We integrate test stands for laboratories that tilt and shift heavy instruments slowly and then hold them still. One customer's sites need a six-axis Stewart motion platform, 30 a year.

1. Payload: 500 kg, centred and low on the top face.
2. Travel from working height, one axis at a time: surge and sway ±150 mm, heave ±100 mm, roll and pitch ±10°, yaw ±20°. Heave speed: 100 mm/s.
3. If power fails or the stop button is pressed, the platform stops and holds its load.
4. Parked, it stands within 1.8 x 1.8 m of floor, with its top face no higher than 1.0 m.
5. Mass without payload: 550 kg at most.
6. The customer's fixture is 1000 mm square and bolts down with M10 screws. From its load centre, the screws are at (x, ±y) mm: (-30, 400), (110, 400), (250, 400), (270, 280), (340, 280), (260, 35), (-160, 240), (-320, 135), (-395, 45), (-275, 30). The fixture's outline is centred at x = 35.
7. The floor is concrete, with M16 anchors.
8. The customer's cabinet stands apart. It holds the drives, controller and stop circuit, and gives 230 V and 4.5 kW for the motors. The platform plugs into it through two panel connectors of size 16 B, with power and signals kept apart.
9. The halls are dry but dusty. Routine greasing must need no dismantling.
10. Site staff must be able to exchange any leg without drilling, reaming or welding.
11. Works cost: 25,000 euros at most, without the cabinet.
12. The maker is a general machine builder with machining, sheet metal, welding, painting and assembly. It can buy castings, forgings, extrusions, mouldings, printed parts, heat treatment, grinding and all catalogue drive parts.

# The design

## What six legs must carry and reach

An aluminium top plate of 1000 x 1000 x 30 mm weighs 81 kg, so 581 kg rests on the upper joints. Parked level, the legs stand 33° from upright, and each carries 581 x 9.81 / 6 / cos 33° = 1.14 kN. Tilted and shifted poses load them unevenly. My estimate for the worst permitted pose is 2.9 kN, still to be tested.

The lower pivots lie 446 mm out from the centre and 490 mm along each side. The upper ones lie 412 mm out and 94 mm along. Working height is 160 mm above park, where each leg is 138 mm out. From there sway of ±150 mm takes the legs from 80 to 217 mm, pitch of ±10° from 78 to 203 mm, and heave of ±100 mm from 51 to 228 mm. A stroke of 250 mm between limit switches covers them all.

## Folding the motor back to stay under one metre

With the motor in line, reducer, adapter and motor put 43 + 50 + 134 = 227 mm behind the screw's bearings. A belt housing and its lid need 70 mm. At the same slope the extra 157 mm raises the top by 131 mm, from 879 to 1010 mm, before any coupling is added. That breaks the height limit. So the motor stands beside the barrel, 112 mm from the screw, and a belt joins them.

## Force from 750 W a leg

The supply allows 4.5 kW, or 750 W a leg. That is a common 80 mm servo with 2.4 N m at 3000 rpm. Driving a 10 mm lead screw directly, it gives 2.4 x 2π / 0.010 x 0.85 = 1.28 kN, too little for 2.9 kN. A planetary reducer of ratio 4 gives 5.1 kN at 125 mm/s. The drive limits the peak to twice that, 10.2 kN, and I size the structure for it.

- **Reducer:** the peak is 2 x 2.4 x 4 = 19.2 N m, against a rating of 30 N m.
- **Belt:** 24 teeth of 8 mm pitch give a radius of 30.6 mm, so the peak pull is 19.2 / 0.0306 = 630 N. The 25 mm belt bears about 1000 N.
- **Brake:** 3.2 N m on the motor holds 3.2 x 4 x 2π / 0.010 = 8.0 kN, before friction helps.
- **Screw bearings:** two 30204 taper rollers, back to back, take thrust both ways on one shoulder.
- **Rod:** the weakest section is the relief behind its lower thread, 33.8 mm outside and 28.6 mm inside, or 256 mm². The peak puts 40 MPa on it.

## Joints that also hold the screw's torque

Ball joints would be simpler. But the screw turns the rod with 9.6 N m at rated torque, and a ball joint would let the rod spin instead of travel. The barrel would then need a key or a spline. A universal joint at each end holds this torque, so the barrel stays a plain round bore, which also saves cost. The price is a small twist of the rod as the joints swing. It changes the length by one lead a turn, and the controller must correct for it.

Each pivot runs in two sealed needle bearings on hardened steel of 20 mm. The lower joint is a cross in two pillow blocks, straddled by a clevis. In the upper one, the rod's eye swings inside a window in a gimbal.

## Keeping the legs out of bad mixes

I estimate that these joints can bind once one leg is about 210 mm longer than another. Larger joints would serve no motion in the brief. Instead, each position switch has a second contact. The stop circuit opens if one leg is less than 60 mm out while another is over 150 mm. The platform therefore rises level from park and works about its working height.

The limit switches trip 10 mm before polyurethane bumpers. I expect a stop from full speed within about 8 mm on the brakes alone.

## A triangle of tube for the base

A round steel plate 30 mm thick must be 1.5 m across to hold the joints' feet, and would weigh 416 kg. With the top plate that leaves 53 kg for six legs and twelve joints, which weigh about 6 x 16 + 12 x 5 = 156 kg. A cast base needs a pattern, which 30 frames a year and the cost limit don't favour. Square tube of 88.9 mm, sawn and welded on three foot plates, comes to about 235 kg with its decks. Each foot has six 18 mm holes for the anchors.

Welding moves things, so the three deck plates are faced, reamed and tapped afterwards. The top plate is routed from aluminium. In steel of the same thickness it would weigh 236 kg and break the mass limit.

Three M16 eye bolts for lifting stand upright in the decks, each over the gap between two beams. In the frame's ends they would lie level and be pulled at 90° to their threads, but they are rated only up to 45°. Each carries 480 x 9.81 / 3 = 1.57 kN and may carry 6.9 kN. On a span of 198 mm and a strip only 100 mm wide, that puts 18 MPa on the deck. Slings that met at one hook would press on the top plate. They therefore hang upright from a three-armed spreader rated for 1 t, which the works lends with each platform, and pass 76 mm outside the plate. I estimate the centre of mass at 0.33 m above the floor, which is 0.16 m above the eyes, and upright slings let the platform tilt with the spreader. So that it can't tip, the spreader's hook eye stands at least 0.3 m above the points where the slings hang. For transport, straps go round the side beams, which stand 16 mm off the floor.

## Making leg parts by the hundred

The six legs share one set of made parts. Left and right differ only in which way motor, switches and wiring face. At 180 a year or more, housings, blocks and clevises are milled from solid, which needs no dies. Pins, carriers and rods are turned. Crosses, gimbals and upper pins are case-hardened and ground where needles run. The barrel is an extruded profile with a 50 mm bore and slots for the switches, and four M8 threads at each end. Trays and lids are laser cut and bent.

## Eighteen cables to two sockets

Each leg has a power, an encoder and a switch cable. They hang in loose loops from the leg to a clip on the frame, then enter a straight duct or one of two branches that join it at 60°. Each duct clamps its cables. Steel dividers keep power from signals on the straight runs. Power ends at a 40-pole socket and signals at a 72-pole one beside it.

## Assembly, greasing and a new leg

The lower joints are bolted to the base, and the legs are built on the bench, pinned to them and propped. The top plate hangs in a hoist while the upper blocks are slid on, dowelled from above and bolted from below. Dowels are pressed into the plates and slip into the blocks, whose holes are finished beforehand.

To change a leg, support the plate, unplug the cables, take out eight M8 screws at the top and draw the lower pin. The new leg needs its length calibrated and its switches taught. Grease goes in through a nipple on the barrel with the rod 74 mm out.

## Check against the brief

1. Payload: to be tested. 5.1 kN a leg stands against an estimated 2.9 kN.
2. Travel: met, with strokes of 51 to 228 mm in a range of 250 mm. Heave speed: met, 138 mm/s at the top of the range, where it is lowest.
3. Stop and hold: missed, and to be tested once each screw has a brake of its own. By calculation the brakes hold 8.0 kN a leg, but only while its belt is whole.
4. Size: met as drawn, about 1.64 x 1.43 m over the feet within 1.8 x 1.8 m, and 879 mm high against 1000 mm.
5. Mass: met as drawn, about 480 kg against 550 kg. The screw brakes must fit into what is left of both limits.
6. Fixture: met, twenty M10 holes in a plate shifted 35 mm.
7. Anchors: met, eighteen 18 mm holes for M16.
8. Supply: met. Lifting the load at full speed takes 6 x 1.14 kN x 0.125 m/s / 0.85 = 1.0 kW, before the motors' own losses. Power and signals have a size 16 B socket each, but in the loops, at the ducts' entries, at the junction and by the sockets only the cables' screens part them. That this keeps them apart isn't shown: before release, the encoders and switches must run without faults with all six motors at peak torque, or the dividers must be extended. The customer must still be asked to put the zone interlock into the cabinet, and the correction for the rods' twist into its controller.
9. Dust: wipers and sealed bearings are fitted; to be tested. Greasing: met, each ball screw has its nipple on the outside of the barrel.
10. Leg exchange: met, only screws, plugs and the lower pin with its caps come out, and the new blocks' finished 6.03 mm holes slip over the plate's 6 mm dowels.
11. Cost: not costed, so the 25,000 euros aren't shown to be kept. Quotes and shop hours must be added up before release. The welded base, shared leg parts, plain barrel bore and bent ducts serve it.

Weak spots (the model lacks the screw brakes and the belt switches):

- The belt lies between brake and screw, so a broken belt lets that leg sink. Before release, each screw needs a spring-applied brake of its own and a switch that opens the stop circuit when the belt breaks, and a loaded leg must have stopped and held after its belt was cut on the way down at full speed. Still to be worked out are the brake's torque, against the 2.9 x 10 / 2π = 4.6 N m with which the load turns the screw, its place, the height and mass that it adds, and its wiring, since the power socket has only 4 contacts free.
- At the corners of the permitted strokes, I estimate only 2.8 mm between the rod's lock nut and an upper block. What the parts' tolerances and the switches' setting take from that must be worked out before release, and the gap measured on the first platform.

design.py (build123d, millimetres) builds the pieces and their assembly, and ends with product, the parts list, where each made piece names the folder of its shop programs. Its other words: bodies: what moves as one, the first standing still; joins: how the copies of a body hold; joints: a tree, each at 0 in the pose drawn; stops: copies that meet at the end of a range; loops: pins that close a linkage; couples: gears, screws, belts and cables; cables: drawn only; order: each copy with the way it comes from, and how far; show: about six seconds of the product at work; carries: the load of its use; yearly: how many are made in a year; spec: the ratings, loads, sizes and flows of such a product; drives: what moves each axis; tools: tool points with their payload; tolerances: datums, sizes and fits that matter, by piece. Part 1 of 3:

FILE: design.py
"""Six-axis Stewart motion platform: welded base, six fold-back servo cylinders, twelve universal joints, top plate."""
import math
from collections import defaultdict

from build123d import *


# ---- Layout. "Out" is square to a side of the base, "along" runs with it.
SIDES = (0, 120, 240)
CORNERS = (60, 180, 300)
LOWER_OUT, LOWER_ALONG = 446, 490
UPPER_OUT, UPPER_ALONG = 412, 94
TOP_Z = 879
STROKE = 250  # between the limit switches
OVERTRAVEL = 10  # from each limit switch to its bumper: a leg stops from full speed in 3.5 mm by its drive, in 8 on its brake alone
PARK_CLEAR = 2  # the parked rods stand so far short of their rear limits
PARKED = OVERTRAVEL + PARK_CLEAR
# The pivots bind if a leg stands right in while others stand right out. So each position switch also reports a zone,
# and the stop circuit opens as soon as one leg is below ZONE_LOW while another is above ZONE_HIGH.
ZONE_LOW, ZONE_HIGH = 60, 150  # from park

# ---- Base
PLATE_T = 15.88
BEAM, BEAM_WALL, BEAM_R = 88.9, 4.76, 8
BEAM_MITRE, CROSS_BEAM_H, CROSS_BEAM_WALL = 30, 63.5, 6.35  # the wall takes M5 threads
SIDE_OUT, INNER_OUT = 573, 330
CORNER_OUT, CORNER_IN = 765, 565
DECK_INSET, DECK_T, DECK_THREAD = 2, 16, 11  # faced after welding; its holes are blind, but for the eye bolt's
FOOT_SIDE, FOOT_OUT, FOOT_IN, FOOT_R, FOOT_TIP_R = 622, 808, 530, 50, 25
ANCHOR_D, ANCHOR_OUT, ANCHOR_RADII = 18, 598, (570, 690)  # for M16 floor anchors
END_ANCHOR = (786, 120)
VENT_D = 5
BAR_T = 9.525
LIFT_OUT = (CORNER_IN + CORNER_OUT) / 2  # the eye bolts stand upright in the decks, and end in the gap between bridge and end beam
BEAM_Z = PLATE_T + BEAM / 2
BEAM_TOP = PLATE_T + BEAM
DECK_Z = BEAM_TOP + DECK_T

# ---- Cable trays
SHEET, BEND_R = 1.52, 1.52
DUCT_W, DUCT_H, TRAY_H, LID_LIFT = 80, 55, 14, 0.5
TRAY_W = DUCT_W - 2 * SHEET  # the lid's long flanges spring over it
MAIN_FROM, MAIN_SEAM, MAIN_TO, SEAM_GAP = -563, 180, 540, 0.5
BRANCH_FROM, BRANCH_TO, BRANCH_ANGLE = 80, 440, 60
NEAR_END, FAR_END = 440, 458
NOTCH_W, NOTCH_H, NOTCH_R, NOTCH_BACK = 40, 36, 10, 38
JUNCTION_X, JUNCTION_W, JUNCTION_H = 31, 76, 42
GUARD_T, GUARD_GRIP, GUARD_L = 1.1, 2.8, 34  # grommet strip on the edges that cables cross
CABLE_D = (9, 7, 5)  # a leg's power, encoder and switch cables
FRAME_CLIP = (16, 12, 1.4, 5.3, 16, 22)  # nylon P-clip for these three: bore, width, band, hole, and from the bore to the screw and to the end
FRAME_CLIP_ALONG = 395  # its screw, on the inner beam
CLIP_BEND, CLIP_GAP = 1, 0.2
LANES = {-1: (-22.5, 13.5, 6.5), 1: (-13, 21.5, 28.5)}  # theirs, for each hand of leg: left of a duct's middle, looking toward the sockets
DIVIDER_Y, DIVIDER_FOOT, DIVIDER_H = -8, 16, 44  # a steel wall between power and signals
MAIN_DIVIDER, BRANCH_DIVIDER = (325, (25, 210)), (150, (25, 125))  # length and screws
DIVIDER_WEST, DIVIDER_FROM = -375, 95
GRIP_W, GRIP_H, GRIP_T, GRIP_PINCH = 70, 20.5, 10, 0.1  # half a cable clamp; it flattens each cable by a tenth
MAIN_GRIP, BRANCH_GRIP = -390, 260
MAIN_BONDS, BRANCH_BONDS = (-450, 60), (300, 420)  # bonding screws: each bears on a bare ring in its tray's floor, and runs in a bare thread of the frame
MAIN_DIVIDER_SCREWS = [start + x for start in (DIVIDER_WEST, DIVIDER_FROM) for x in MAIN_DIVIDER[1]]
BRANCH_DIVIDER_SCREWS = [DIVIDER_FROM + x for x in BRANCH_DIVIDER[1]]
MAIN_SCREWS = (MAIN_GRIP, *MAIN_DIVIDER_SCREWS, *MAIN_BONDS)
BRANCH_SCREWS = (BRANCH_GRIP, *BRANCH_DIVIDER_SCREWS, *BRANCH_BONDS)
LONG_LID_SCREWS, SHORT_LID_SCREWS, BRANCH_LID_SCREWS = (-440, 145), (230, 380), (140, 330)
LID_SCREW_Z, LID_HOLE, LID_PILOT, TOOTHED_T = 8, 4.5, 2.7, 0.5  # toothed washers bite through the lids' coat and bond them to the trays
HANG_D, HANG_Y, HANG_BACK = 3, 31, 20  # holes by which the lids hang for coating
EARTH_AT, EARTH_WINDOW, LUG_T, LOCK_WASHER_T = (265, -21), (40, 16), 0.8, 1.2  # the lug lies on the bare frame, in a window of the tray
LUG_L = 19
SIGNAL_X, SIGNAL_Y, SIGNAL_NOTCH_H = 458, 44, 46  # the signal socket stands beside the duct
SOCKET_PLATE, SOCKET_PLATE_T, SOCKET_Z = (124, 54), 6.35, 27
SOCKET_FLANGE, SOCKET_BODY, SOCKET_WINDOW, SOCKET_INSERT = (113, 43), (93, 43), (82, 35), (68, 34)  # bulkhead housing of size 16 B
SOCKET_FLANGE_T, SOCKET_H, SOCKET_REAR = 4, 27, 10
SOCKET_SCREWS = [(x, y) for x in (-51.5, 51.5) for y in (-16, 16)]

# ---- Top plate
TOP, TOP_T, TOP_R, TOP_SHIFT = 1000, 30, 20, 35
PAYLOAD_HOLES = [(x, s * y) for s in (1, -1) for x, y in ((-30, 400), (110, 400), (250, 400), (270, 280), (340, 280), (260, 35), (-160, 240), (-320, 135), (-395, 45), (-275, 30))]

# ---- Universal joints
BLOCK_T, BLOCK_W, BLOCK_AXIS, BLOCK_H, BLOCK_BEVEL = 36, 56, 62, 91, 14
BLOCK_FOOT_W, BLOCK_FOOT_H, BLOCK_FILLET = 90, 16, 2.5
BLOCK_SCREWS = [(x, y) for x in (-9, 9) for y in (-37.5, 37.5)]
BLOCK_BORE = 21
BLOCK_RELIEF, RELIEF_ARC = 9, 65  # a bevel round the upper blocks' inner edge lets the rod swing past
BLOCK_DOWELS, DOWEL_SLOT = [(0, -24), (0, 24)], 1  # blind in the sole: a hole, and a slot that takes up the error of the pitch
DOWEL_D, DOWEL_DEEP, DOWEL_DRILL = 6, 10, 5.8  # ISO 8735 pull dowels, so deep in plate and block alike
DOWEL_SEAT, DOWEL_SLIP, DOWEL_WAY = 5.98, 6.03, 6.5  # pressed into the plates, a slip fit in the blocks, and clear through the rest of the top plate
DECK_DOWEL_L, TOP_DOWEL_L, PULL_THREAD, PULL_DEEP = 20, 30, 4, 6
LOWER_SEAT, UPPER_SEAT = 44, 50  # from the joint's middle to the blocks' inner faces
JOURNAL, PIN_SEAT = 19.99, 19.96  # 20 h6 in sealed HK2016 needle bearings; the upper pin is pressed into its gimbal
BOLT_D, BOLT_HOLE, BOLT_SHORT = 14.99, 15.02, 0.5  # the lower pin is short, so that its caps clamp the ears on the sleeve
NEEDLE_ID, NEEDLE_OD, NEEDLE_L, NEEDLE_SUNK = 20.03, 26.02, 16, 0.5  # the cup before it is pressed in
NEEDLE_SEAT = 25.98  # 26 N6
UNDERCUT_R, UNDERCUT_DEEP = 0.5, 0.35  # grinding relief at the trunnions' shoulders
WASHER_OD, WASHER_ID, WASHER_T, END_PLAY = 36, 20.25, 1.5, 0.1  # the play is at each washer
WASHER_SEAT, WASHER_SUNK = 36.2, 1  # the pins' washers are glued into recesses
CAP_D, CAP_T, CAP_GAP, CAP_SINK, CAP_THREAD = 36, 8, 0.5, 22.4, 20
CAP_RIM, CAP_HEAD_D, CAP_HEAD_T = 3, 27, 12  # the caps of trunnions and upper pins have a raised head
EAR_IN, EAR_OUT, EAR_R, EAR_RECESS, EAR_RECESS_D = 27, 45, 25, 6, 36.5
EAR_LEAD, WINDOW_LEAD = 2, 1  # lead-ins of fork and window
CROSS_H = 40
CROSS_L, CROSS_W = 2 * (LOWER_SEAT - WASHER_T - END_PLAY), 2 * (EAR_IN - WASHER_T + WASHER_SUNK - END_PLAY)
GIMBAL_W, GIMBAL_H, WINDOW_L, WINDOW_R = 64, 38, 84, 3.5
WINDOW_BEVEL = 10  # at both ends, for the eye's swing
GIMBAL_L = 2 * (UPPER_SEAT - WASHER_T - END_PLAY)
EYE_R, EYE_T, EYE_NECK, EYE_SHANK = 23, 36, 37, 42
EYE_NECK_D, EYE_TAPER = 33, 14  # the head narrows to its neck at 45 degrees
WINDOW_W = EYE_T + 2 * (WASHER_T - WASHER_SUNK + END_PLAY)
PIN_PROUD = 0.15  # at each end, so that the caps tighten on the upper pin and don't bend the gimbal
LOWER_PIN_L, UPPER_PIN_L = 2 * (EAR_OUT - EAR_RECESS) - BOLT_SHORT, GIMBAL_W + 2 * PIN_PROUD
LEAD_IN = 0.5

# ---- Cylinder. Heights run along the leg from the lower pivot; the motor lies toward +x.
CLEVIS_L, CLEVIS_W, CLEVIS_Z, HOUSING_Z = 90, 100, 55, 69
CLEVIS_SCREWS = [(x, y) for x in (-35, 35) for y in (-42, 42)]
CLEVIS_WAIST, WAIST_R = 54, 6.5  # lets the pillow blocks swing past
CLEVIS_SPIGOT, SPIGOT_H, SPIGOT_PLAY = 30, 3, 0.06
MOTOR_X, HOUSING_L, HOUSING_W, HOUSING_H, LID_T = 112, 210, 100, 58, 12
HOUSING_X = (HOUSING_L - HOUSING_W) / 2
POCKET_L, POCKET_W, POCKET_DEEP, POCKET_R = 187, 72, 49, 10
LID_SCREWS = [(HOUSING_X + x, y) for x in (-98, 0, 98) for y in (-43, 43)]
TENSION_SLIDE, TENSION_T, TENSION_R, TENSION_HOLE = 3, 6.35, 8, 34
JACK_Z, JACK_L, JACK_AF, JACK_HEAD, JACK_NUT = 12, 50, 8, 3.5, 2.5  # an M5 bolt in the rear block pushes the reducer along its slots
REAR, REAR_H, REAR_SPIGOT = 67, 50, 54
TIE_SQUARE, TIE_SUNK = 46.5, 4  # ISO 15552 size 50
TAPER_BORE, TAPER_OD, TAPER_T, TAPER_B, TAPER_CW, TAPER_RI, TAPER_RO = 20, 47, 15.25, 14, 12, 1, 1  # 30204
TAPER_ROLLER, TAPER_N, TAPER_ANGLE, TAPER_LEAN, TAPER_APEX, TAPER_S = 6.3, 14, 13.134, 11.067, -77.809, 87.262  # its rollers
CUP_SEAT = TAPER_OD - 0.03  # P7 for aluminium
SHOULDER_FROM, SHOULDER_TO, SHOULDER_D = 23.5, 31, 41  # between the cups
SEAL_D, SEAL_T = 30, 7
OVERSIZE = 0.08  # of the wrapped bush before it is pressed in
COVER_FLANGE, COVER_SPIGOT, COVER_BORE = 2, 4, 27
BARREL, BARREL_L, BARREL_R, BORE = 66, 436, 7, 50
FLUTE_AT, FLUTE_R = 22, 1.5
SLOT_AT, SLOT_D, SLOT_MOUTH, SLOT_DEEP = 13, 4.4, 3, 2.8
NIPPLE_Z = 365
BREATHER_Z, BREATHER_D, BREATHER_L = 210, 10, 6  # the air that the rod displaces
NIPPLE_D, NIPPLE_DEEP, NIPPLE_AF, NIPPLE_BODY, NIPPLE_ANGLE, NIPPLE_FOOT, NIPPLE_OUT, NIPPLE_HEAD = 6, 5.5, 7, 3, 0, 3, 0, 6.5  # DIN 71412 A
FRONT, FRONT_T, FRONT_BOSS, FRONT_BOSS_H, FRONT_SPIGOT = 75, 22, 51, 6, 11
BUSH_OD, BUSH_L, FRONT_BORE = 42, 30, 39
WIPER_OD, WIPER_T, WIPER_MOUTH, WIPER_LAND = 46, 5, 43, 2  # the closed groove of a DH wiper
BUMPER_OD, BUMPER_T, REAR_BUMPER_ID, FRONT_BUMPER_ID = 48, 8, 30, 41  # they fill 75% and 59% of their rooms
ROD_D, ROD_BORE, ROD_L = 37.92, 28.575, 346  # 38 f7 once chromed
ROD_AF, ROD_FLAT_L = 36, 16  # for a full-size open-end spanner; they stay outside the wiper between the limits
ROD_THREAD, ROD_THREAD_L, EYE_THREAD, EYE_THREAD_L, FINE = 36, 22, 30, 32, 1.5
RELIEF_W, RELIEF_DEEP = 3, 1.1  # thread reliefs
JAM_D, JAM_H = 45, 12
SCREW_D, SCREW_LEAD, SCREW_L, TIP_D, TIP_L, DRIVE_D = 25, 10, 405, 15, 18, 16
NUT_D, NUT_L, NOSE_D, NOSE_L = 43, 55, 40, 19
PORT_D, PORT_AT, PORT_Z = 2.5, 16, -8  # the ball nut's grease port, from its nose to the track
CARRIER_D, CARRIER_L, WEB_FROM, WEB_TO, WEB_D = 49, 80, 20, 59, 27  # long enough to keep 100 mm between guide ring and bush at the front limit
GUIDE_ID, GUIDES, GUIDE_W, MAGNET_ID, MAGNET_Z, MAGNET_W = 46.9, (8, 28), 10, 45, 41, 5
GREASE_ID, GREASE_W, GREASE_D, GREASE_ROOM = 45, 6, 3, 36  # a groove between the guide rings, drilled to a room over the nut's port; it meets the nipple 74 mm out
AIR_Z, AIR_D = 52, 5  # vents the rod, and takes a hook spanner
BAND_T, BAND_GAP = 1.5, 2
CARRIER_LOCKS = ((4, NOSE_D), (70, ROD_THREAD))  # height of each set screw and the thread that it bears on
TIP_BUSH_D, TIP_BUSH_L, TIP_BUSH_BORE = 28.2, 13.9, 15.1
LOCKNUT_D, LOCKNUT_H = 32, 9.6  # GUK 20 x 1
PULLEY_Z, TEETH, BELT_PITCH, BELT_W = 80, 24, 8, 25  # HTD 8M: it bears 1000 N, and the peak torque pulls 630 N
BELT_LAND, BELT_BACK = 0.69, 1.55  # from the pitch line
PULLEY_HUB, PULLEY_HUB_L, PULLEY_FLANGE, PULLEY_FLANGE_T, PULLEY_FACE = 40, 8, 66, 1.5, 27
KEY_W, KEY_L, KEY_FROM, KEY_DEEP = 5, 32, 2, 3  # DIN 6885
KEYWAY_W = KEY_W - 0.03  # P9
REDUCER, REDUCER_FLANGE_T, REDUCER_PILOT, REDUCER_SQUARE, REDUCER_RATIO = 68, 7, 50, 56, 4
REDUCER_NECK, REDUCER_NECK_H, REDUCER_D, REDUCER_H, ADAPTER_NECK, ADAPTER_H = 66, 29, 70, 43, 21, 50
ADAPTER_BORE, ADAPTER_PCD, GEARS_FROM, GEARS_TO = 47, 60, 15, 36
MOTOR, MOTOR_FLANGE_T, MOTOR_PILOT, MOTOR_PCD, MOTOR_SHAFT = 80, 8, 70, 90, 19  # the usual 80 mm servo flange
MOTOR_BODY_H, MOTOR_END_D, MOTOR_END_H, ENCODER_D, MOTOR_H = 100, 68, 113, 46, 134
MOTOR_GROOVES, MOTOR_GROOVE_W = (13, 17.5, 22), 2
RATING_PAD, RATING_PAD_Z, RATING_PAD_OUT = (20, 70), 52, 41
TERMINAL_FACE, SOCKET_L = 50, 12
POWER_PLUG, ENCODER_PLUG = (23, 51, 46, 38), (17, 111, 38, 32)  # thread, height on the motor, reach, drop
ENCODER_PLUG_TURN = 35
CLAMP_X, CLAMP_Z = -15, 32
CLAMP_SCREW = Pos(CLAMP_X, -6, CLAMP_Z) * Rot(90, 0, 0)
SENSOR_W, SENSOR_L, SENSOR_SPAN, SENSOR_SPARE = 2.9, 145, 128, 4  # it drops into its slot, and follows the magnet from its zone's edge to beyond the bumper
LEAD_D, LEAD_EXIT = 2.5, 40  # a switch's lead lies under a soft cover strip, and leaves the slot so far above the rear block
LEAD_CLIP, LEAD_CLIP_AT, LEAD_CLIP_THREAD = (5, 10, 1.2, 4.4, 10.5, 15.5), (66, 43), 10  # P-clip for both leads under the belt housing, sizes as FRAME_CLIP
SPLITTER, SPLITTER_X, SPLITTER_SCREWS = (28, 48, 14), 134, [(8, -9), (8, 9)]  # under the belt housing: both leads and the switch cable plug into it
PORT_Y, M8_THREAD, M8_DEEP, M8_NUT_D, M8_NUT_L, M8_PLUG_L = 8, 8, 6, 10, 9, 30  # its M8 x 1 sockets and their plugs
MOTOR_TORQUE, MOTOR_RPM, EFFICIENCY, OVERLOAD = 2.4, 3000, 0.85, 2  # the servo drive limits the peak
THRUST = round(MOTOR_TORQUE * REDUCER_RATIO * 2 * math.pi * 1000 / SCREW_LEAD * EFFICIENCY, -2)
SPEED = MOTOR_RPM / 60 / REDUCER_RATIO * SCREW_LEAD

LID_Z = HOUSING_Z + HOUSING_H
REAR_Z = LID_Z + LID_T
BARREL_Z = REAR_Z + REAR_H
FRONT_Z = BARREL_Z + BARREL_L
SCREW_Z = REAR_Z + SHOULDER_TO + TAPER_T
LOCKNUT_Z = REAR_Z + SHOULDER_FROM - TAPER_T - LOCKNUT_H
BUMPER_Z = BARREL_Z + COVER_SPIGOT
CARRIER_Z = BUMPER_Z + BUMPER_T + PARKED + NUT_L
ROD_Z = CARRIER_Z + WEB_TO
WIPER_Z = FRONT_T + FRONT_BOSS_H - WIPER_LAND - WIPER_T  # in the front cap
MOTOR_Z = REAR_Z + REDUCER_H + ADAPTER_H
TRAVEL = (-PARKED, STROKE + 2 * OVERTRAVEL - PARKED)  # from bumper to bumper
SENSOR_ZS = [CARRIER_Z + MAGNET_Z + MAGNET_W / 2 + end + s * (SENSOR_SPAN / 2 - SENSOR_SPARE) for end, s in zip(TRAVEL, (1, -1))]
STRIP_Z = BARREL_Z + LEAD_EXIT
STRIP_LS = [z - SENSOR_L / 2 - STRIP_Z for z in SENSOR_ZS]
LOWER_Z = DECK_Z + BLOCK_AXIS
UPPER_Z = TOP_Z - TOP_T - BLOCK_AXIS
LEG_L = math.dist((LOWER_OUT, LOWER_ALONG, LOWER_Z), (UPPER_OUT, UPPER_ALONG, UPPER_Z))
LEG_TILT = math.degrees(math.atan2(LOWER_ALONG - UPPER_ALONG, UPPER_Z - LOWER_Z))
LEG_LEAN = math.degrees(math.asin((UPPER_OUT - LOWER_OUT) / LEG_L))

# ---- Screws: pitch, tap drill, clearance hole, counterbore and its depth
METRIC = {4: (0.7, 3.3, 4.5, 8, 4.5), 5: (0.8, 4.2, 5.5, 10, 5.5), 6: (1, 5, 6.6, 11, 6.5), 8: (1.25, 6.8, 9, 14, 8.5), 10: (1.5, 8.5, 11, 18, 10.5), 16: (2, 14, 17.5, 26, 16.5)}
HOUSING_THREAD, TIE_THREAD = 16, 24

LOW = (Align.CENTER, Align.CENTER, Align.MIN)
HIGH = (Align.CENTER, Align.CENTER, Align.MAX)
SIN60, TAN30 = math.sin(math.radians(60)), math.tan(math.radians(30))


def square(side, x=0):
    return [(x + a * side / 2, b * side / 2) for a in (-1, 1) for b in (-1, 1)]


def meets(out, other):
    """How far along a line at distance out lies its crossing with the line at distance other, 60 degrees round."""
    return (other - out / 2) / SIN60


def block_seats(seat):
    """The two pillow blocks of a joint, each with its bearing toward the middle."""
    return [Rot(0, 0, turn) * Pos(seat + BLOCK_T / 2, 0) for turn in (0, 180)]


def seat_holes(joints, seat):
    """Screw and dowel positions under the pillow blocks of these joints."""
    blocks = [joint * block for joint in joints for block in block_seats(seat)]
    flat = lambda at: (at.position.X, at.position.Y)
    return [[flat(block * Pos(*p)) for block in blocks for p in holes] for holes in (BLOCK_SCREWS, BLOCK_DOWELS)]


TIES = square(TIE_SQUARE)
REDUCER_SCREWS = square(REDUCER_SQUARE)
MOTOR_SCREWS = square(MOTOR_PCD / math.sqrt(2))
ADAPTER_SCREWS = [(x * ADAPTER_PCD / 2, y * ADAPTER_PCD / 2) for x, y in ((1, 0), (0, 1), (-1, 0), (0, -1))]
FRAME_SCREWS = [*[(x, 0) for x in MAIN_SCREWS], EARTH_AT]
DECK_SCREWS, DECK_DOWELS = seat_holes([Rot(0, 0, -60 * hand) * Pos(LOWER_OUT, hand * LOWER_ALONG) for hand in (1, -1)], LOWER_SEAT)
TOP_SCREWS, TOP_DOWELS = seat_holes([Rot(0, 0, side) * Pos(UPPER_OUT, hand * UPPER_ALONG) for side in SIDES for hand in (1, -1)], UPPER_SEAT)
ANCHORS = [(x, s * y) for x, y in (*[(r, meets(r, ANCHOR_OUT)) for r in ANCHOR_RADII], END_ANCHOR) for s in (1, -1)]
SPLITTER_HOLES = [(SPLITTER_X + x, y) for x, y in SPLITTER_SCREWS]
LEAD_CLIP_HOLES = [(LEAD_CLIP_AT[0] + LEAD_CLIP[4], s * LEAD_CLIP_AT[1]) for s in (1, -1)]  # one for each hand of leg

# Beams: distance of the centre line from the middle, length on it, mitre at both ends
OUTER_BEAM = (SIDE_OUT - BEAM / 2, 2 * meets(SIDE_OUT - BEAM / 2, CORNER_OUT - BEAM / 2), BEAM_MITRE)
END_BEAM = (CORNER_OUT - BEAM / 2, 2 * meets(CORNER_OUT - BEAM / 2, SIDE_OUT - BEAM / 2), BEAM_MITRE)
BRIDGE_BEAM = (CORNER_IN + BEAM / 2, 2 * meets(CORNER_IN + BEAM / 2, SIDE_OUT - BEAM), -BEAM_MITRE)  # under the deck
INNER_BEAM = (INNER_OUT + BEAM / 2, 2 * meets(INNER_OUT + BEAM / 2, CORNER_IN), -BEAM_MITRE)
BAR_FROM = BEAM / 2 / SIN60


def tapped(d, deep, spare=3):
    """Blind tapped holes at the current locations, drilled spare pitches deeper."""
    pitch, core = METRIC[d][:2]
    Hole(d / 2, deep)
    Hole(core / 2, deep + spare * pitch)
    with Locations((0, 0, -deep - spare * pitch)):
        Cone(0, core / 2, 0.3 * core, align=HIGH, mode=Mode.SUBTRACT)


def dowel_holes(d):
    """Blind reamed holes at the current locations, 1 deeper than the dowel and drilled 1 deeper still."""
    Hole(d / 2, DOWEL_DEEP + 1)
    Hole(DOWEL_DRILL / 2, DOWEL_DEEP + 2)
    with Locations((0, 0, -DOWEL_DEEP - 2)):
        Cone(0, DOWEL_DRILL / 2, 0.3 * DOWEL_DRILL, align=HIGH, mode=Mode.SUBTRACT)


def counterbored(d, deep=None):
    clear, bore, usual = METRIC[d][2:]
    CounterBoreHole(clear / 2, bore / 2, deep or usual)


def lead_in(d):
    """Chamfers the mouths of the bores at the current locations."""
    Cone(d / 2 - LEAD_IN, d / 2 + LEAD_IN, 2 * LEAD_IN, align=HIGH, mode=Mode.SUBTRACT)


def turned(profile):
    """A piece turned about z from its half section of (radius, height)."""
    with BuildPart() as piece:
        with BuildSketch(Plane.XZ):
            Polygon(*profile, align=None)
        revolve(axis=Axis.Z)
    return piece.part


def ring(outer, inner, height):
    with BuildPart() as piece:
        Cylinder(outer / 2, height, align=LOW)
        Hole(inner / 2)
    return piece.part


def under(z):
    """Places that look down from height z."""
    return lambda points: [Pos(x, y, z) * Rot(180, 0, 0) for x, y in points]


# ================================================================ base
def beam(start, end, mitre=0, holes=(), high=BEAM, wall=BEAM_WALL):
    """Square tube along x, longer on its +y side by the mitre, with a vent for welding underneath."""
    lean = BEAM / 2 * math.tan(math.radians(mitre))
    with BuildPart() as tube:
        with BuildSketch(Plane.YZ.offset(start - BEAM)):
            RectangleRounded(BEAM, high, BEAM_R)
            RectangleRounded(BEAM - 2 * wall, high - 2 * wall, BEAM_R - wall, mode=Mode.SUBTRACT)
        extrude(amount=end - start + 2 * BEAM)
        with BuildSketch():
            Polygon((start + 2 * lean, -BEAM), (end - 2 * lean, -BEAM), (end + 2 * lean, BEAM), (start - 2 * lean, BEAM), align=None)
        extrude(amount=BEAM, both=True, mode=Mode.INTERSECT)
        for at, d in [(Pos(0, 0, -high / 2), VENT_D), *holes]:
            with Locations(at):
                Cylinder(d / 2, 3 * wall, mode=Mode.SUBTRACT)
    return tube.part


def make_outer_beam():
    return beam(-OUTER_BEAM[1] / 2, OUTER_BEAM[1] / 2, OUTER_BEAM[2])


def make_inner_beam():
    return beam(-INNER_BEAM[1] / 2, INNER_BEAM[1] / 2, INNER_BEAM[2], [(Pos(s * FRAME_CLIP_ALONG, 0, BEAM / 2), 5) for s in (1, -1)])


def make_bridge_beam():
    return beam(-BRIDGE_BEAM[1] / 2, BRIDGE_BEAM[1] / 2, BRIDGE_BEAM[2])


def make_end_beam():
    return beam(-END_BEAM[1] / 2, END_BEAM[1] / 2, END_BEAM[2])


def make_cross_beam():
    return beam(-CORNER_IN, INNER_OUT, holes=[(Pos(x, y, CROSS_BEAM_H / 2), 5) for x, y in FRAME_SCREWS], high=CROSS_BEAM_H, wall=CROSS_BEAM_WALL)


def make_tray_bar():
    lean = BEAM / 2 * TAN30
    with BuildPart() as bar:
        with BuildSketch():
            Polygon((BAR_FROM + lean, -BEAM / 2), (CORNER_IN, -BEAM / 2), (CORNER_IN, BEAM / 2), (BAR_FROM - lean, BEAM / 2), align=None)
        extrude(amount=BAR_T / 2, both=True)
        with Locations(*[(x, 0) for x in BRANCH_SCREWS]):
            Hole(5 / 2)
    return bar.part


def corner_outline(inner, outer, side):
    return (inner, -meets(inner, side)), (outer, -meets(outer, side)), (outer, meets(outer, side)), (inner, meets(inner, side))


def make_foot_plate():
    with BuildPart() as foot:
        with BuildSketch() as outline:
            Polygon(*corner_outline(FOOT_IN, FOOT_OUT, FOOT_SIDE), align=None)
            fillet(outline.vertices().group_by(Axis.X)[-1], FOOT_R)
            fillet(outline.vertices().group_by(Axis.X)[0], FOOT_TIP_R)
        extrude(amount=PLATE_T)
        with Locations(*ANCHORS):
            Hole(ANCHOR_D / 2)
    return foot.part


def make_deck_plate():
    with BuildPart() as deck:
        with BuildSketch() as outline:
            Polygon(*corner_outline(CORNER_IN, CORNER_OUT - DECK_INSET, SIDE_OUT - DECK_INSET), align=None)
            fillet(outline.vertices(), DECK_INSET)
        extrude(amount=DECK_T)
        with Locations((LIFT_OUT, 0)):
            Hole(16 / 2)
        with Locations(*[(x, y, DECK_T) for x, y in DECK_SCREWS]):
            tapped(8, DECK_THREAD, 1.6)
        with Locations(*[(x, y, DECK_T) for x, y in DECK_DOWELS]):
            dowel_holes(DOWEL_SEAT)
    return deck.part


def make_socket_plate():
    with BuildPart() as plate:
        with BuildSketch():
            with Locations((0, SOCKET_PLATE[1] / 2)):
                RectangleRounded(*SOCKET_PLATE, 2)
            with Locations((0, SOCKET_Z)):
                RectangleRounded(*SOCKET_WINDOW, 1, mode=Mode.SUBTRACT)
        extrude(amount=SOCKET_PLATE_T)
        with Locations(*[(x, SOCKET_Z + y) for x, y in SOCKET_SCREWS]):
            Hole(4 / 2)
    return plate.part


def channel(width, height):
    """The section of a sheet bent up on both sides, its underside at 0."""
    with BuildSketch() as section:
        with Locations((0, height)):
            RectangleRounded(width, 2 * height, BEND_R + SHEET)
            RectangleRounded(width - 2 * SHEET, 2 * (height - SHEET), BEND_R, mode=Mode.SUBTRACT)
        Rectangle(width, 2 * height, mode=Mode.INTERSECT)
    return section.sketch


def tray(start, end, floor_screws, lid_screws, windows=()):
    with BuildPart() as piece:
        extrude(Plane.YZ.offset(start) * channel(TRAY_W, TRAY_H), amount=end - start, dir=(1, 0, 0))
        with Locations(*[(x, 0) for x in floor_screws]):
            Hole(METRIC[6][2] / 2)
        with Locations(*[Pos(x, 0, LID_SCREW_Z) * Rot(90, 0, 0) for x in lid_screws]):
            Hole(LID_PILOT / 2)
        for x, y, length, width, radius in windows:
            with BuildSketch(Pos(x, y)):
                RectangleRounded(length, width, radius)
            extrude(amount=SHEET, mode=Mode.SUBTRACT)
    return piece.part


MAIN_TRAY = (MAIN_FROM, MAIN_TO - SEAM_GAP, MAIN_SCREWS, LONG_LID_SCREWS + SHORT_LID_SCREWS, [(EARTH_AT[0] + LUG_L / 2, EARTH_AT[1], *EARTH_WINDOW, 4)])


def make_main_tray():
    return tray(*MAIN_TRAY)


def make_branch_tray():
    return tray(BRANCH_FROM, BRANCH_TO, BRANCH_SCREWS, BRANCH_LID_SCREWS)


def divider(length, screws):
    """An angle that stands on a tray's floor, under the tray's screws."""
    with BuildPart() as angle:
        with BuildSketch(Plane.YZ):
            with Locations((DIVIDER_Y + DIVIDER_FOOT, DIVIDER_H)):
                RectangleRounded(2 * DIVIDER_FOOT, 2 * DIVIDER_H, BEND_R + SHEET)
                RectangleRounded(2 * (DIVIDER_FOOT - SHEET), 2 * (DIVIDER_H - SHEET), BEND_R, mode=Mode.SUBTRACT)
                Rectangle(DIVIDER_FOOT, DIVIDER_H, align=Align.MAX, mode=Mode.INTERSECT)
        extrude(amount=length)
        with Locations(*[(x, 0) for x in screws]):
            Hole(METRIC[5][2] / 2)
    return angle.part


def make_main_divider():
    return divider(*MAIN_DIVIDER)


def make_branch_divider():
    return divider(*BRANCH_DIVIDER)


def lid_plan(start, end, hand):
    """A lid from above, as (x, y) of its near end from -y to +y, and its far end. A branch is cut to lie against the main duct."""
    flat = DUCT_W / 2 - SHEET - BEND_R
    if not hand:
        return [(start, -flat), (start, flat)], end
    return [((DUCT_W / 2 + 2 - hand * y / 2) / SIN60, y) for y in (-flat, flat)], end


# Lids: plan, screws, notches as (middle, width, height, sides), and hanging holes
BOTH = (1, -1)
LONG_LID = (lid_plan(MAIN_FROM, MAIN_SEAM, 0), LONG_LID_SCREWS, [(MAIN_FROM + NOTCH_BACK, NOTCH_W, NOTCH_H, BOTH), (JUNCTION_X, JUNCTION_W, JUNCTION_H, BOTH)], [(MAIN_FROM + HANG_BACK, HANG_Y)])
SHORT_LID = (lid_plan(MAIN_SEAM + SEAM_GAP, MAIN_TO - SEAM_GAP, 0), SHORT_LID_SCREWS, [(SIGNAL_X, JUNCTION_W, SIGNAL_NOTCH_H, (1,))], [(MAIN_SEAM + HANG_BACK, -HANG_Y)])
NEAR_LID = (lid_plan(0, NEAR_END, -1), BRANCH_LID_SCREWS, [(NEAR_END - NOTCH_BACK, NOTCH_W, NOTCH_H, BOTH)], [(BRANCH_FROM + HANG_BACK, HANG_Y), (NEAR_END - HANG_BACK, HANG_Y)])
FAR_LID = (lid_plan(0, FAR_END, 1), BRANCH_LID_SCREWS, [(FAR_END - NOTCH_BACK, NOTCH_W, NOTCH_H, BOTH)], [(FAR_END - HANG_BACK, HANG_Y)])


def duct_lid(plan, screws, notches, hangers):
    (left, right), end = plan
    start = min(left[0], right[0])
    with BuildPart() as lid:
        extrude(Plane((start, 0, DUCT_H), x_dir=(0, -1, 0), z_dir=(1, 0, 0)) * channel(DUCT_W, DUCT_H - LID_LIFT), amount=end - start, dir=(1, 0, 0))
        with BuildSketch():
            Polygon((left[0], -DUCT_W), (end, -DUCT_W), (end, DUCT_W), (right[0], DUCT_W), right, left, align=None)
        extrude(amount=2 * DUCT_H, both=True, mode=Mode.INTERSECT)
        for side in BOTH:
            with BuildSketch(Plane.XZ):
                for x, width, height, sides in notches:
                    if side in sides:
                        with Locations((x, 0)):
                            RectangleRounded(width, 2 * height, NOTCH_R)
                with Locations(*[(x, LID_SCREW_Z) for x in screws]):
                    Circle(LID_HOLE / 2)
            extrude(amount=-side * DUCT_W, mode=Mode.SUBTRACT)
        with Locations(*hangers):
            Hole(HANG_D / 2)
    return lid.part


def make_long_lid():
    return duct_lid(*LONG_LID)


def make_short_lid():
    return duct_lid(*SHORT_LID)


def make_near_lid():
    return duct_lid(*NEAR_LID)


def make_far_lid():
    return duct_lid(*FAR_LID)


GRIP_GROOVES = sorted((lane, d, round(d * (1 - GRIP_PINCH), 1)) for lanes in LANES.values() for lane, d in zip(lanes, CABLE_D))


def make_cable_clamp():
    with BuildPart() as half:
        with BuildSketch():
            Rectangle(GRIP_W, GRIP_H, align=(Align.CENTER, Align.MAX))
            for x, width, height in GRIP_GROOVES:
                with Locations((x, 0)):
                    SlotOverall(width, height, mode=Mode.SUBTRACT)
        extrude(amount=GRIP_T / 2, both=True)
        with Locations(Rot(90, 0, 0)):
            Hole(METRIC[5][2] / 2)
    return half.part


# ================================================================ top plate and joints
def make_top_plate():
    with BuildPart() as plate:
        with BuildSketch():
            with Locations((TOP_SHIFT, 0)):
                RectangleRounded(TOP, TOP, TOP_R)
        extrude(amount=TOP_T)
        chamfer(plate.edges().filter_by(Axis.Z, reverse=True), LEAD_IN)
        with Locations(*TOP_SCREWS):
            Hole(8 / 2)
        with Locations(*PAYLOAD_HOLES):
            Hole(10 / 2)
        with Locations(*[(x, y, TOP_T) for x, y in TOP_DOWELS]):
            CounterBoreHole(DOWEL_SEAT / 2, DOWEL_WAY / 2, TOP_T - DOWEL_DEEP)
    return plate.part


def block_outline():
    half = [(BLOCK_FOOT_W / 2, 0), (BLOCK_FOOT_W / 2, BLOCK_FOOT_H), (BLOCK_W / 2, BLOCK_FOOT_H), (BLOCK_W / 2, BLOCK_H - BLOCK_BEVEL), (BLOCK_W / 2 - BLOCK_BEVEL, BLOCK_H)]
    with BuildSketch() as outline:
        Polygon(*half, *[(-y, z) for y, z in half[::-1]], align=None)
        fillet(outline.vertices().group_by(Axis.Y)[1].sort_by(Axis.X)[1:3], BLOCK_FILLET)
    return outline.sketch


def block_holes():
    """The bearing's seat, the screw holes of the foot, and the hole and slot for the dowels."""
    with Locations(Pos(-BLOCK_T / 2, 0, BLOCK_AXIS) * Rot(0, -90, 0)):
        CounterBoreHole(BLOCK_BORE / 2, NEEDLE_SEAT / 2, NEEDLE_L + NEEDLE_SUNK)
        lead_in(NEEDLE_SEAT)
    with Locations(*BLOCK_SCREWS):
        Hole(METRIC[8][2] / 2)
    with Locations(*under(0)(BLOCK_DOWELS)):
        dowel_holes(DOWEL_SLIP)
    with BuildSketch(Pos(*BLOCK_DOWELS[1])) as slot:
        SlotCenterToCenter(DOWEL_SLOT, DOWEL_SLIP, rotation=90)
    extrude(slot.sketch, amount=DOWEL_DEEP + 1, mode=Mode.SUBTRACT)


def make_pillow_block():
    with BuildPart() as block:
        extrude(Plane.YZ * block_outline(), amount=BLOCK_T / 2, both=True)
        block_holes()
    return block.part


def make_upper_block():
    bore, tip, face = Axis((0, 0, BLOCK_AXIS), (1, 0, 0)), BLOCK_AXIS + BLOCK_W / 2, -BLOCK_T / 2
    with BuildPart() as block:
        with BuildSketch(Plane.YZ) as outline:
            Rectangle(BLOCK_FOOT_W, BLOCK_FOOT_H, align=(Align.CENTER, Align.MIN))
            Rectangle(BLOCK_W, BLOCK_AXIS, align=(Align.CENTER, Align.MIN))
            fillet(outline.vertices().group_by(Axis.Y)[1].sort_by(Axis.X)[1:3], BLOCK_FILLET)
            with Locations((0, BLOCK_AXIS)):
                Circle(BLOCK_W / 2)
        extrude(amount=BLOCK_T / 2, both=True)
        with BuildSketch(Plane.XZ) as bevel:  # round the tip, and on along its tangents until it runs out of the sides
            Polygon((face, tip - BLOCK_RELIEF), (face + 2 * BLOCK_RELIEF, tip + BLOCK_RELIEF), (face, tip + BLOCK_RELIEF), align=None)
        revolve(bevel.sketch.rotate(bore, -RELIEF_ARC), bore, 2 * RELIEF_ARC, mode=Mode.SUBTRACT)
        for s in BOTH:
            extrude(bevel.sketch.rotate(bore, s * RELIEF_ARC), amount=BLOCK_W / 2, dir=Vector(0, -s, 0).rotate(Axis.X, s * RELIEF_ARC), mode=Mode.SUBTRACT)
        block_holes()
    return block.part


def trunnion_end(seat):
    return seat + BLOCK_T + CAP_GAP


def trunnions(seat, length):
    """Adds the two journals along x to a body of this length, each tapped for its cap."""
    end, r = trunnion_end(seat), JOURNAL / 2
    with BuildSketch() as half:
        Polygon((0, 0), (end, 0), (end, r - LEAD_IN), (end - LEAD_IN, r), (length / 2 + UNDERCUT_R, r), (length / 2 + UNDERCUT_R, r - UNDERCUT_DEEP + UNDERCUT_R), (0, r - UNDERCUT_DEEP + UNDERCUT_R), align=None)
        with Locations((length / 2 + UNDERCUT_R, r - UNDERCUT_DEEP + UNDERCUT_R)):
            Circle(UNDERCUT_R, mode=Mode.SUBTRACT)
        mirror(about=Plane.YZ)
    revolve(half.sketch, Axis.X)
    with Locations(*[Rot(0, turn, 0) * Pos(0, 0, end) for turn in (90, -90)]):
        tapped(10, CAP_THREAD)


def across(half):
    """The two places on the y axis that look outward."""
    return [Rot(turn, 0, 0) * Pos(0, 0, half) for turn in (-90, 90)]


def pin_bore(width):
    """The seat of two needle bearings along y, with a recess for the washer at each end."""
    with Locations(*across(width / 2)):
        CounterBoreHole(NEEDLE_SEAT / 2, WASHER_SEAT / 2, WASHER_SUNK, width / 2)
    with Locations(*across(width / 2 - WASHER_SUNK)):
        lead_in(NEEDLE_SEAT)


def make_cross():
    with BuildPart() as cross:
        Box(CROSS_L, CROSS_W, CROSS_H)
        trunnions(LOWER_SEAT, CROSS_L)
        pin_bore(CROSS_W)
    return cross.part


def make_gimbal():
    with BuildPart() as gimbal:
        Box(GIMBAL_L, GIMBAL_W, GIMBAL_H)
        trunnions(UPPER_SEAT, GIMBAL_L)
        with BuildSketch():
            RectangleRounded(WINDOW_L, WINDOW_W, WINDOW_R)
        extrude(amount=GIMBAL_H, both=True, mode=Mode.SUBTRACT)
        chamfer(gimbal.faces().sort_by(Axis.Z)[0].inner_wires()[0].edges(), WINDOW_LEAD)
        with BuildSketch(Plane.XY.offset(-GIMBAL_H / 2)):
            with GridLocations(WINDOW_L - 2 * WINDOW_R, 0, 2, 1):
                SlotCenterToCenter(WINDOW_W - 2 * WINDOW_R, 2 * (WINDOW_R + WINDOW_BEVEL), rotation=90)
        extrude(amount=WINDOW_BEVEL + LEAD_IN, taper=45, mode=Mode.SUBTRACT)
        with Locations(*across(GIMBAL_W / 2)):
            Hole(PIN_SEAT / 2, GIMBAL_W / 2)
            lead_in(PIN_SEAT)
    return gimbal.part


def joint_pin(d, length):
    with BuildPart() as pin:
        Cylinder(d / 2, length)
        chamfer(pin.edges().filter_by(GeomType.CIRCLE), LEAD_IN)
        with Locations(Pos(0, 0, length / 2), *under(-length / 2)([(0, 0)])):
            tapped(10, CAP_THREAD)
    return pin.part


def make_lower_pin():
    return joint_pin(BOLT_D, LOWER_PIN_L)


def make_upper_pin():
    return joint_pin(JOURNAL, UPPER_PIN_L)


SLEEVE_EDGE = 0.3


def make_pivot_sleeve():
    """The raceway of the lower free pivot, ground to the width of the fork."""
    with BuildPart() as sleeve:
        Cylinder(JOURNAL / 2, 2 * EAR_IN)
        Hole(BOLT_HOLE / 2)
        chamfer(sleeve.edges().filter_by(GeomType.CIRCLE), SLEEVE_EDGE)
    return sleeve.part


def make_pin_cap():
    with BuildPart() as cap:
        Cylinder(CAP_D / 2, CAP_T, align=LOW)
        chamfer(cap.faces().sort_by(Axis.Z)[-1].edges(), 2 * LEAD_IN)
        with Locations((0, 0, CAP_T)):
            CounterSinkHole(METRIC[10][2] / 2, CAP_SINK / 2, counter_sink_angle=90)  # for ISO 10642 M10
    return cap.part


def make_raised_cap():
    with BuildPart() as cap:
        Cylinder(CAP_D / 2, CAP_RIM, align=LOW)
        Cylinder(CAP_HEAD_D / 2, CAP_HEAD_T, align=LOW)
        chamfer(cap.faces().sort_by(Axis.Z)[-1].edges(), 2 * LEAD_IN)
        with Locations((0, 0, CAP_HEAD_T)):
            CounterSinkHole(METRIC[10][2] / 2, CAP_SINK / 2, counter_sink_angle=90)  # for ISO 10642 M10
    return cap.part


def eye_outline(radius, neck):
    """A round end about the origin on a straight shank that runs to y = neck."""
    with BuildSketch() as outline:
        Circle(radius)
        with Locations((0, neck / 2)):
            Rectangle(2 * radius, abs(neck))
    return outline.sketch


def clevis_flange():
    """Corners (x, y, radius) of the flange, which is waisted between the ears."""
    end = [(CLEVIS_L / 2, -CLEVIS_W / 2, 0), (CLEVIS_L / 2, -EAR_IN, 0), (CLEVIS_WAIST / 2, -EAR_IN, WAIST_R), (CLEVIS_WAIST / 2, EAR_IN, WAIST_R), (CLEVIS_L / 2, EAR_IN, 0), (CLEVIS_L / 2, CLEVIS_W / 2, 0)]
    return end + [(-x, -y, r) for x, y, r in end]


def make_clevis():
    with BuildPart() as clevis:
        extrude(Plane.XZ * eye_outline(EAR_R, CLEVIS_Z), amount=EAR_OUT, both=True)
        Box(CLEVIS_L, 2 * EAR_IN, 2 * CLEVIS_Z, mode=Mode.SUBTRACT)
        with BuildSketch(Plane.YZ):
            with Locations((0, -EAR_R)):
                Trapezoid(2 * (EAR_IN + EAR_LEAD), EAR_LEAD, 45, align=(Align.CENTER, Align.MIN))
        extrude(amount=EAR_R, both=True, mode=Mode.SUBTRACT)
        with BuildSketch(Plane.XY.offset(CLEVIS_Z)) as flange:
            Polygon(*[(x, y) for x, y, _ in clevis_flange()], align=None)
            fillet(flange.vertices().filter_by_position(Axis.X, -CLEVIS_WAIST / 2 - 1, CLEVIS_WAIST / 2 + 1), WAIST_R)
        extrude(amount=HOUSING_Z - CLEVIS_Z)
        with Locations((0, 0, HOUSING_Z)):
            Cylinder((CLEVIS_SPIGOT - SPIGOT_PLAY) / 2, SPIGOT_H, align=LOW)
        chamfer(clevis.faces().sort_by(Axis.Z)[-1].edges(), LEAD_IN)
        with Locations(*under(CLEVIS_Z)(CLEVIS_SCREWS)):
            counterbored(6)
        with Locations(*across(EAR_OUT)):
            CounterBoreHole(BOLT_HOLE / 2, EAR_RECESS_D / 2, EAR_RECESS, EAR_OUT)
        with Locations(*across(EAR_OUT - EAR_RECESS)):
            lead_in(BOLT_HOLE)
    return clevis.part


EYE_SHANK_PROFILE = [(0, -EYE_NECK - EYE_SHANK), (EYE_THREAD / 2 - FINE, -EYE_NECK - EYE_SHANK), (EYE_THREAD / 2, -EYE_NECK - EYE_SHANK + FINE), (EYE_THREAD / 2, -EYE_NECK - RELIEF_W),
                     (EYE_THREAD / 2 - RELIEF_DEEP, -EYE_NECK - RELIEF_W), (EYE_THREAD / 2 - RELIEF_DEEP, -EYE_NECK), (0, -EYE_NECK)]


def make_rod_eye():
    with BuildPart() as eye:
        extrude(Plane.XZ * eye_outline(EYE_R, -EYE_NECK), amount=EYE_T / 2, both=True)
        with BuildSketch(Plane.XZ):
            with Locations((EYE_NECK_D / 2, -EYE_NECK)):
                Polygon((0, 0), (EYE_TAPER, 0), (EYE_TAPER, EYE_TAPER), align=None)
        revolve(axis=Axis.Z, mode=Mode.SUBTRACT)
        with BuildSketch(Plane.XZ):
            Polygon(*EYE_SHANK_PROFILE, align=None)
        revolve(axis=Axis.Z)
        pin_bore(EYE_T)
    return eye.part


# ================================================================ cylinder
def make_belt_housing():
    with BuildPart() as housing:
        with Locations((HOUSING_X, 0)):
            Box(HOUSING_L, HOUSING_W, HOUSING_H, align=LOW)
        with BuildSketch(Plane.XY.offset(HOUSING_H)):
            with Locations((HOUSING_X, 0)):
                RectangleRounded(POCKET_L, POCKET_W, POCKET_R)
        extrude(amount=-POCKET_DEEP, mode=Mode.SUBTRACT)
        with Locations(*[(x, y, HOUSING_H) for x, y in LID_SCREWS], *under(0)(CLEVIS_SCREWS)):
            tapped(6, HOUSING_THREAD)
        with Locations(*under(0)(LEAD_CLIP_HOLES)):
            tapped(4, LEAD_CLIP_THREAD)
        with Locations(*SPLITTER_HOLES):
            Hole(4 / 2)
        with Locations(*under(0)([(0, 0)])):
            Hole(CLEVIS_SPIGOT / 2, SPIGOT_H + LEAD_IN)
            lead_in(CLEVIS_SPIGOT)
    return housing.part


def make_housing_lid():
    with BuildPart() as lid:
        with Locations((HOUSING_X, 0)):
            Box(HOUSING_L, HOUSING_W, LID_T, align=LOW)
        with Locations((0, 0, LID_T)):
            CounterBoreHole(SEAL_D / 2, REAR_SPIGOT / 2, SPIGOT_H + LEAD_IN)
            lead_in(REAR_SPIGOT)
        with Locations(*under(0)([(0, 0)])):
            lead_in(SEAL_D)
        with BuildSketch():  # the reducer slides in these slots to tension the belt
            with Locations((MOTOR_X, 0)):
                SlotCenterToCenter(TENSION_SLIDE, REDUCER_PILOT + 0.2)
            with Locations(*square(REDUCER_SQUARE, MOTOR_X)):
                SlotCenterToCenter(TENSION_SLIDE, METRIC[5][2])
        extrude(amount=LID_T, mode=Mode.SUBTRACT)
        with Locations(*[(x, y, LID_T) for x, y in LID_SCREWS]):
            counterbored(6)
        with Locations(*under(0)(TIES)):
            counterbored(8, TIE_SUNK)
    return lid.part


def make_tension_plate():
    with BuildPart() as plate:
        with BuildSketch():
            RectangleRounded(REDUCER, REDUCER, TENSION_R)
            Circle(TENSION_HOLE / 2, mode=Mode.SUBTRACT)
        extrude(amount=TENSION_T)
        with Locations(*REDUCER_SCREWS):
            Hole(5 / 2)
    return plate.part


def make_rear_block():
    with BuildPart() as block:
        Box(REAR, REAR, REAR_H, align=LOW)
        Cylinder((REAR_SPIGOT - SPIGOT_PLAY) / 2, SPIGOT_H, align=HIGH)
        chamfer(block.faces().sort_by(Axis.Z)[0].edges(), LEAD_IN)
        with Locations((0, 0, REAR_H)):
            CounterBoreHole(SHOULDER_D / 2, CUP_SEAT / 2, REAR_H - SHOULDER_TO)
            Hole(REAR_SPIGOT / 2, COVER_FLANGE)
        with Locations(*under(-SPIGOT_H)([(0, 0)])):
            Hole(CUP_SEAT / 2, SHOULDER_FROM + SPIGOT_H)
        with Locations(Pos(0, 0, REAR_H - COVER_FLANGE), *under(-SPIGOT_H)([(0, 0)])):
            lead_in(CUP_SEAT)
        with Locations(*TIES):
            Hole(METRIC[8][2] / 2)
        with Locations(Pos(REAR / 2, 0, JACK_Z) * Rot(0, 90, 0)):
            Hole(5 / 2, REAR / 2)
    return block.part


COVER_D, COVER_SPIGOT_D = REAR_SPIGOT - SPIGOT_PLAY, BORE - 0.1

BEARING_COVER = [(COVER_BORE / 2, -COVER_FLANGE), (COVER_D / 2 - LEAD_IN, -COVER_FLANGE), (COVER_D / 2, LEAD_IN - COVER_FLANGE), (COVER_D / 2, 0), (COVER_SPIGOT_D / 2, 0),
                 (COVER_SPIGOT_D / 2, COVER_SPIGOT - LEAD_IN), (COVER_SPIGOT_D / 2 - LEAD_IN, COVER_SPIGOT), (COVER_BORE / 2, COVER_SPIGOT)]


def make_bearing_cover():
    return turned(BEARING_COVER)


def barrel_section():
    with BuildSketch() as section:
        RectangleRounded(BARREL, BARREL, BARREL_R)
        with PolarLocations(BARREL / 2, 4):  # flutes beside the corner lobes
            with Locations((0, -FLUTE_AT), (0, FLUTE_AT)):
                Circle(FLUTE_R, mode=Mode.SUBTRACT)
        for x, y in square(2):  # C-slots for the limit sensors
            with Locations((x * SLOT_AT, y * (BARREL / 2 - SLOT_DEEP))):
                Circle(SLOT_D / 2, mode=Mode.SUBTRACT)
            with Locations((x * SLOT_AT, y * BARREL / 2)):
                Rectangle(SLOT_MOUTH, 2 * SLOT_DEEP, mode=Mode.SUBTRACT)
        Circle(BORE / 2, mode=Mode.SUBTRACT)
    return section.sketch


def make_barrel():
    with BuildPart() as barrel:
        extrude(barrel_section(), amount=BARREL_L)
        with Locations(*[(x, y, BARREL_L) for x, y in TIES], *under(0)(TIES)):
            tapped(8, TIE_THREAD)
        with Locations(Pos(0, -BARREL / 2, NIPPLE_Z - BARREL_Z) * Rot(90, 0, 0)):
            Hole(NIPPLE_D / 2, BARREL / 2)
        with Locations(Pos(BARREL / 2, 0, BREATHER_Z - BARREL_Z) * Rot(0, 90, 0)):
            Hole(BREATHER_D / 2, BARREL / 2)
    return barrel.part


def make_front_cap():
    with BuildPart() as cap:
        Box(FRONT, FRONT, FRONT_T, align=LOW)
        Cylinder(FRONT_BOSS / 2, FRONT_T + FRONT_BOSS_H, align=LOW)
        Cylinder(COVER_SPIGOT_D / 2, FRONT_SPIGOT, align=HIGH)
        ends = cap.faces().sort_by(Axis.Z)
        chamfer(ends[0].edges() + ends[-1].edges(), LEAD_IN)
        with Locations((0, 0, FRONT_T + FRONT_BOSS_H)):
            CounterBoreHole(FRONT_BORE / 2, WIPER_MOUTH / 2, WIPER_LAND)
            lead_in(WIPER_MOUTH)
        with Locations((0, 0, WIPER_Z)):
            Cylinder(WIPER_OD / 2, WIPER_T, align=LOW, mode=Mode.SUBTRACT)
        with Locations(*under(-FRONT_SPIGOT)([(0, 0)])):
            Hole(BUSH_OD / 2, BUSH_L)
            lead_in(BUSH_OD)
        with Locations(*[(x, y, FRONT_T) for x, y in TIES]):
            counterbored(8)
    return cap.part


def make_rear_bumper():
    return ring(BUMPER_OD, REAR_BUMPER_ID, BUMPER_T)


def make_front_bumper():
    return ring(BUMPER_OD, FRONT_BUMPER_ID, BUMPER_T)


CARRIER_GROOVES = [(GUIDE_ID, GUIDES[0], GUIDE_W), (GREASE_ID, WEB_FROM, GREASE_W), (GUIDE_ID, GUIDES[1], GUIDE_W), (MAGNET_ID, MAGNET_Z, MAGNET_W)]  # floor, height and width


def make_carrier():
    with BuildPart() as carrier:
        Cylinder(CARRIER_D / 2, CARRIER_L, align=LOW)
        chamfer(carrier.edges().filter_by(GeomType.CIRCLE), LEAD_IN)
        Hole(WEB_D / 2)
        with Locations(*under(0)([(0, 0)])):
            CounterBoreHole(GREASE_ROOM / 2, NOSE_D / 2, WEB_FROM, WEB_FROM + GREASE_W)
        with Locations((0, 0, CARRIER_L)):
            Hole(ROD_THREAD / 2, CARRIER_L - WEB_TO)
        with BuildSketch(Plane.XZ):  # thread reliefs, then the grooves outside
            for r0, r1, z, width in ((WEB_D / 2, NOSE_D / 2 + 0.2, WEB_FROM - RELIEF_W, RELIEF_W), (WEB_D / 2, ROD_THREAD / 2 + 0.2, WEB_TO, RELIEF_W),
                                     *[(floor / 2, CARRIER_D, z, width) for floor, z, width in CARRIER_GROOVES]):
                with Locations((r0, z)):
                    Rectangle(r1 - r0, width, align=Align.MIN)
        revolve(axis=Axis.Z, mode=Mode.SUBTRACT)
        with Locations(*[Pos(CARRIER_D / 2, 0, z) * Rot(0, 90, 0) for z, _ in CARRIER_LOCKS]):
            Hole(4 / 2, CARRIER_D / 2)
        with Locations(Pos(0, 0, WEB_FROM + GREASE_W / 2) * Rot(90, 0, 0)):
            Hole(GREASE_D / 2)
        with Locations(Pos(-CARRIER_D / 2, 0, AIR_Z) * Rot(0, -90, 0)):
            Hole(AIR_D / 2, CARRIER_D / 2)
    return carrier.part


ROD = [(ROD_BORE / 2, 0), (ROD_THREAD / 2 - FINE, 0), (ROD_THREAD / 2, FINE), (ROD_THREAD / 2, ROD_THREAD_L), (ROD_THREAD / 2 - RELIEF_DEEP, ROD_THREAD_L),
       (ROD_THREAD / 2 - RELIEF_DEEP, ROD_THREAD_L + RELIEF_W), (ROD_D / 2, ROD_THREAD_L + RELIEF_W), (ROD_D / 2, ROD_L - 2), (ROD_D / 2 - 0.7, ROD_L),
       (EYE_THREAD / 2, ROD_L), (EYE_THREAD / 2, ROD_L - EYE_THREAD_L), (ROD_BORE / 2, ROD_L - EYE_THREAD_L)]


def make_rod():
    with BuildPart() as rod:
        with BuildSketch(Plane.XZ):
            Polygon(*ROD, align=None)
        revolve(axis=Axis.Z)
        with Locations(*[Pos(0, 0, ROD_L - ROD_FLAT_L / 2) * flat for flat in across(ROD_AF / 2)]):
            Box(ROD_D, ROD_FLAT_L, ROD_D - ROD_AF, align=LOW, mode=Mode.SUBTRACT)
    return rod.part


def make_tip_bush():
    with BuildPart() as bush:
        Cylinder(TIP_BUSH_D / 2, TIP_BUSH_L, align=LOW)
        chamfer(bush.edges().filter_by(GeomType.CIRCLE), LEAD_IN)
        Hole(TIP_BUSH_BORE / 2)
    return bush.part


# ================================================================ bought parts
def cap_screw(d, length):
    """ISO 4762."""
    head, key = {4: (7, 3), 5: (8.5, 4), 6: (10, 5), 8: (13, 6)}[d]
    with BuildPart() as screw:
        Cylinder(head / 2, d, align=LOW)
        Cylinder(d / 2, length, align=HIGH)
        ends = screw.faces().sort_by(Axis.Z)
        chamfer(ends[0].edges() + ends[-1].edges(), 0.1 * d)
        with BuildSketch(Plane.XY.offset(d)):
            RegularPolygon(key / 2, 6, major_radius=False)
        extrude(amount=-0.55 * d, mode=Mode.SUBTRACT)
    return screw.part


def socket_screw(profile, key, deep):
    with BuildPart() as screw:
        with BuildSketch(Plane.XZ):
            Polygon(*profile, align=None)
        revolve(axis=Axis.Z)
        with BuildSketch(Plane.XY.offset(max(z for _, z in profile))):
            RegularPolygon(key / 2, 6, major_radius=False)
        extrude(amount=-deep, mode=Mode.SUBTRACT)
    return screw.part


def make_countersunk_screw():
    return socket_screw([(0, -25), (4, -25), (5, -24), (5, -6.2), (CAP_SINK / 2, 0), (0, 0)], 6, 4.4)  # ISO 10642 M10x25


BUTTON_HEAD = [(0.5, 0), (0.95, 0), (0.95, 0.08), (0.86, 0.22), (0.38, 0.55), (0, 0.55)]


def button_screw(d, length):
    """ISO 7380."""
    return socket_screw([(0, -length), (0.38 * d, -length), (d / 2, 0.12 * d - length), *[(r * d, z * d) for r, z in BUTTON_HEAD]], {4: 2.5, 5: 3}[d], 0.32 * d)


def set_screw(d, length):
    return socket_screw([(0, -length), (0.38 * d, -length), (d / 2, 0.12 * d - length), (d / 2, 0), (0, 0)], d / 2, 0.39 * length)  # ISO 4026


def toothed_screw(d, length):
    """A button screw on its captive toothed washer, which is pressed flat; the teeth are left out"""
    profile = [(0.5 * d, 0), (d, 0), (d, TOOTHED_T), *[(r * d, TOOTHED_T + z * d) for r, z in BUTTON_HEAD[1:]]]
    tip = TOOTHED_T - length
    return socket_screw([(0, tip), (0.38 * d, tip), (d / 2, tip + 0.12 * d), *profile], 0.6 * d, 0.32 * d)


def make_jack_bolt():
    with BuildPart() as bolt:  # ISO 4017 M5
        Cylinder(5 / 2, JACK_L, align=HIGH)
        chamfer(bolt.faces().sort_by(Axis.Z)[0].edges(), 0.6)
        with BuildSketch():
            RegularPolygon(JACK_AF / 2, 6, major_radius=False)
        extrude(amount=JACK_HEAD)
    return bolt.part


def make_jack_nut():
    with BuildPart() as nut:  # ISO 4035 M5
        with BuildSketch():
            RegularPolygon(JACK_AF / 2, 6, major_radius=False)
        extrude(amount=JACK_NUT)
        Hole(5 / 2)
    return nut.part


def pull_dowel(length):
    with BuildPart() as dowel:  # ISO 8735, its threaded end at z = 0; the flat that lets the air out is left out
        Cylinder(DOWEL_D / 2, length, align=HIGH)
        chamfer(dowel.edges().filter_by(GeomType.CIRCLE), LEAD_IN)
        tapped(PULL_THREAD, PULL_DEEP)
    return dowel.part
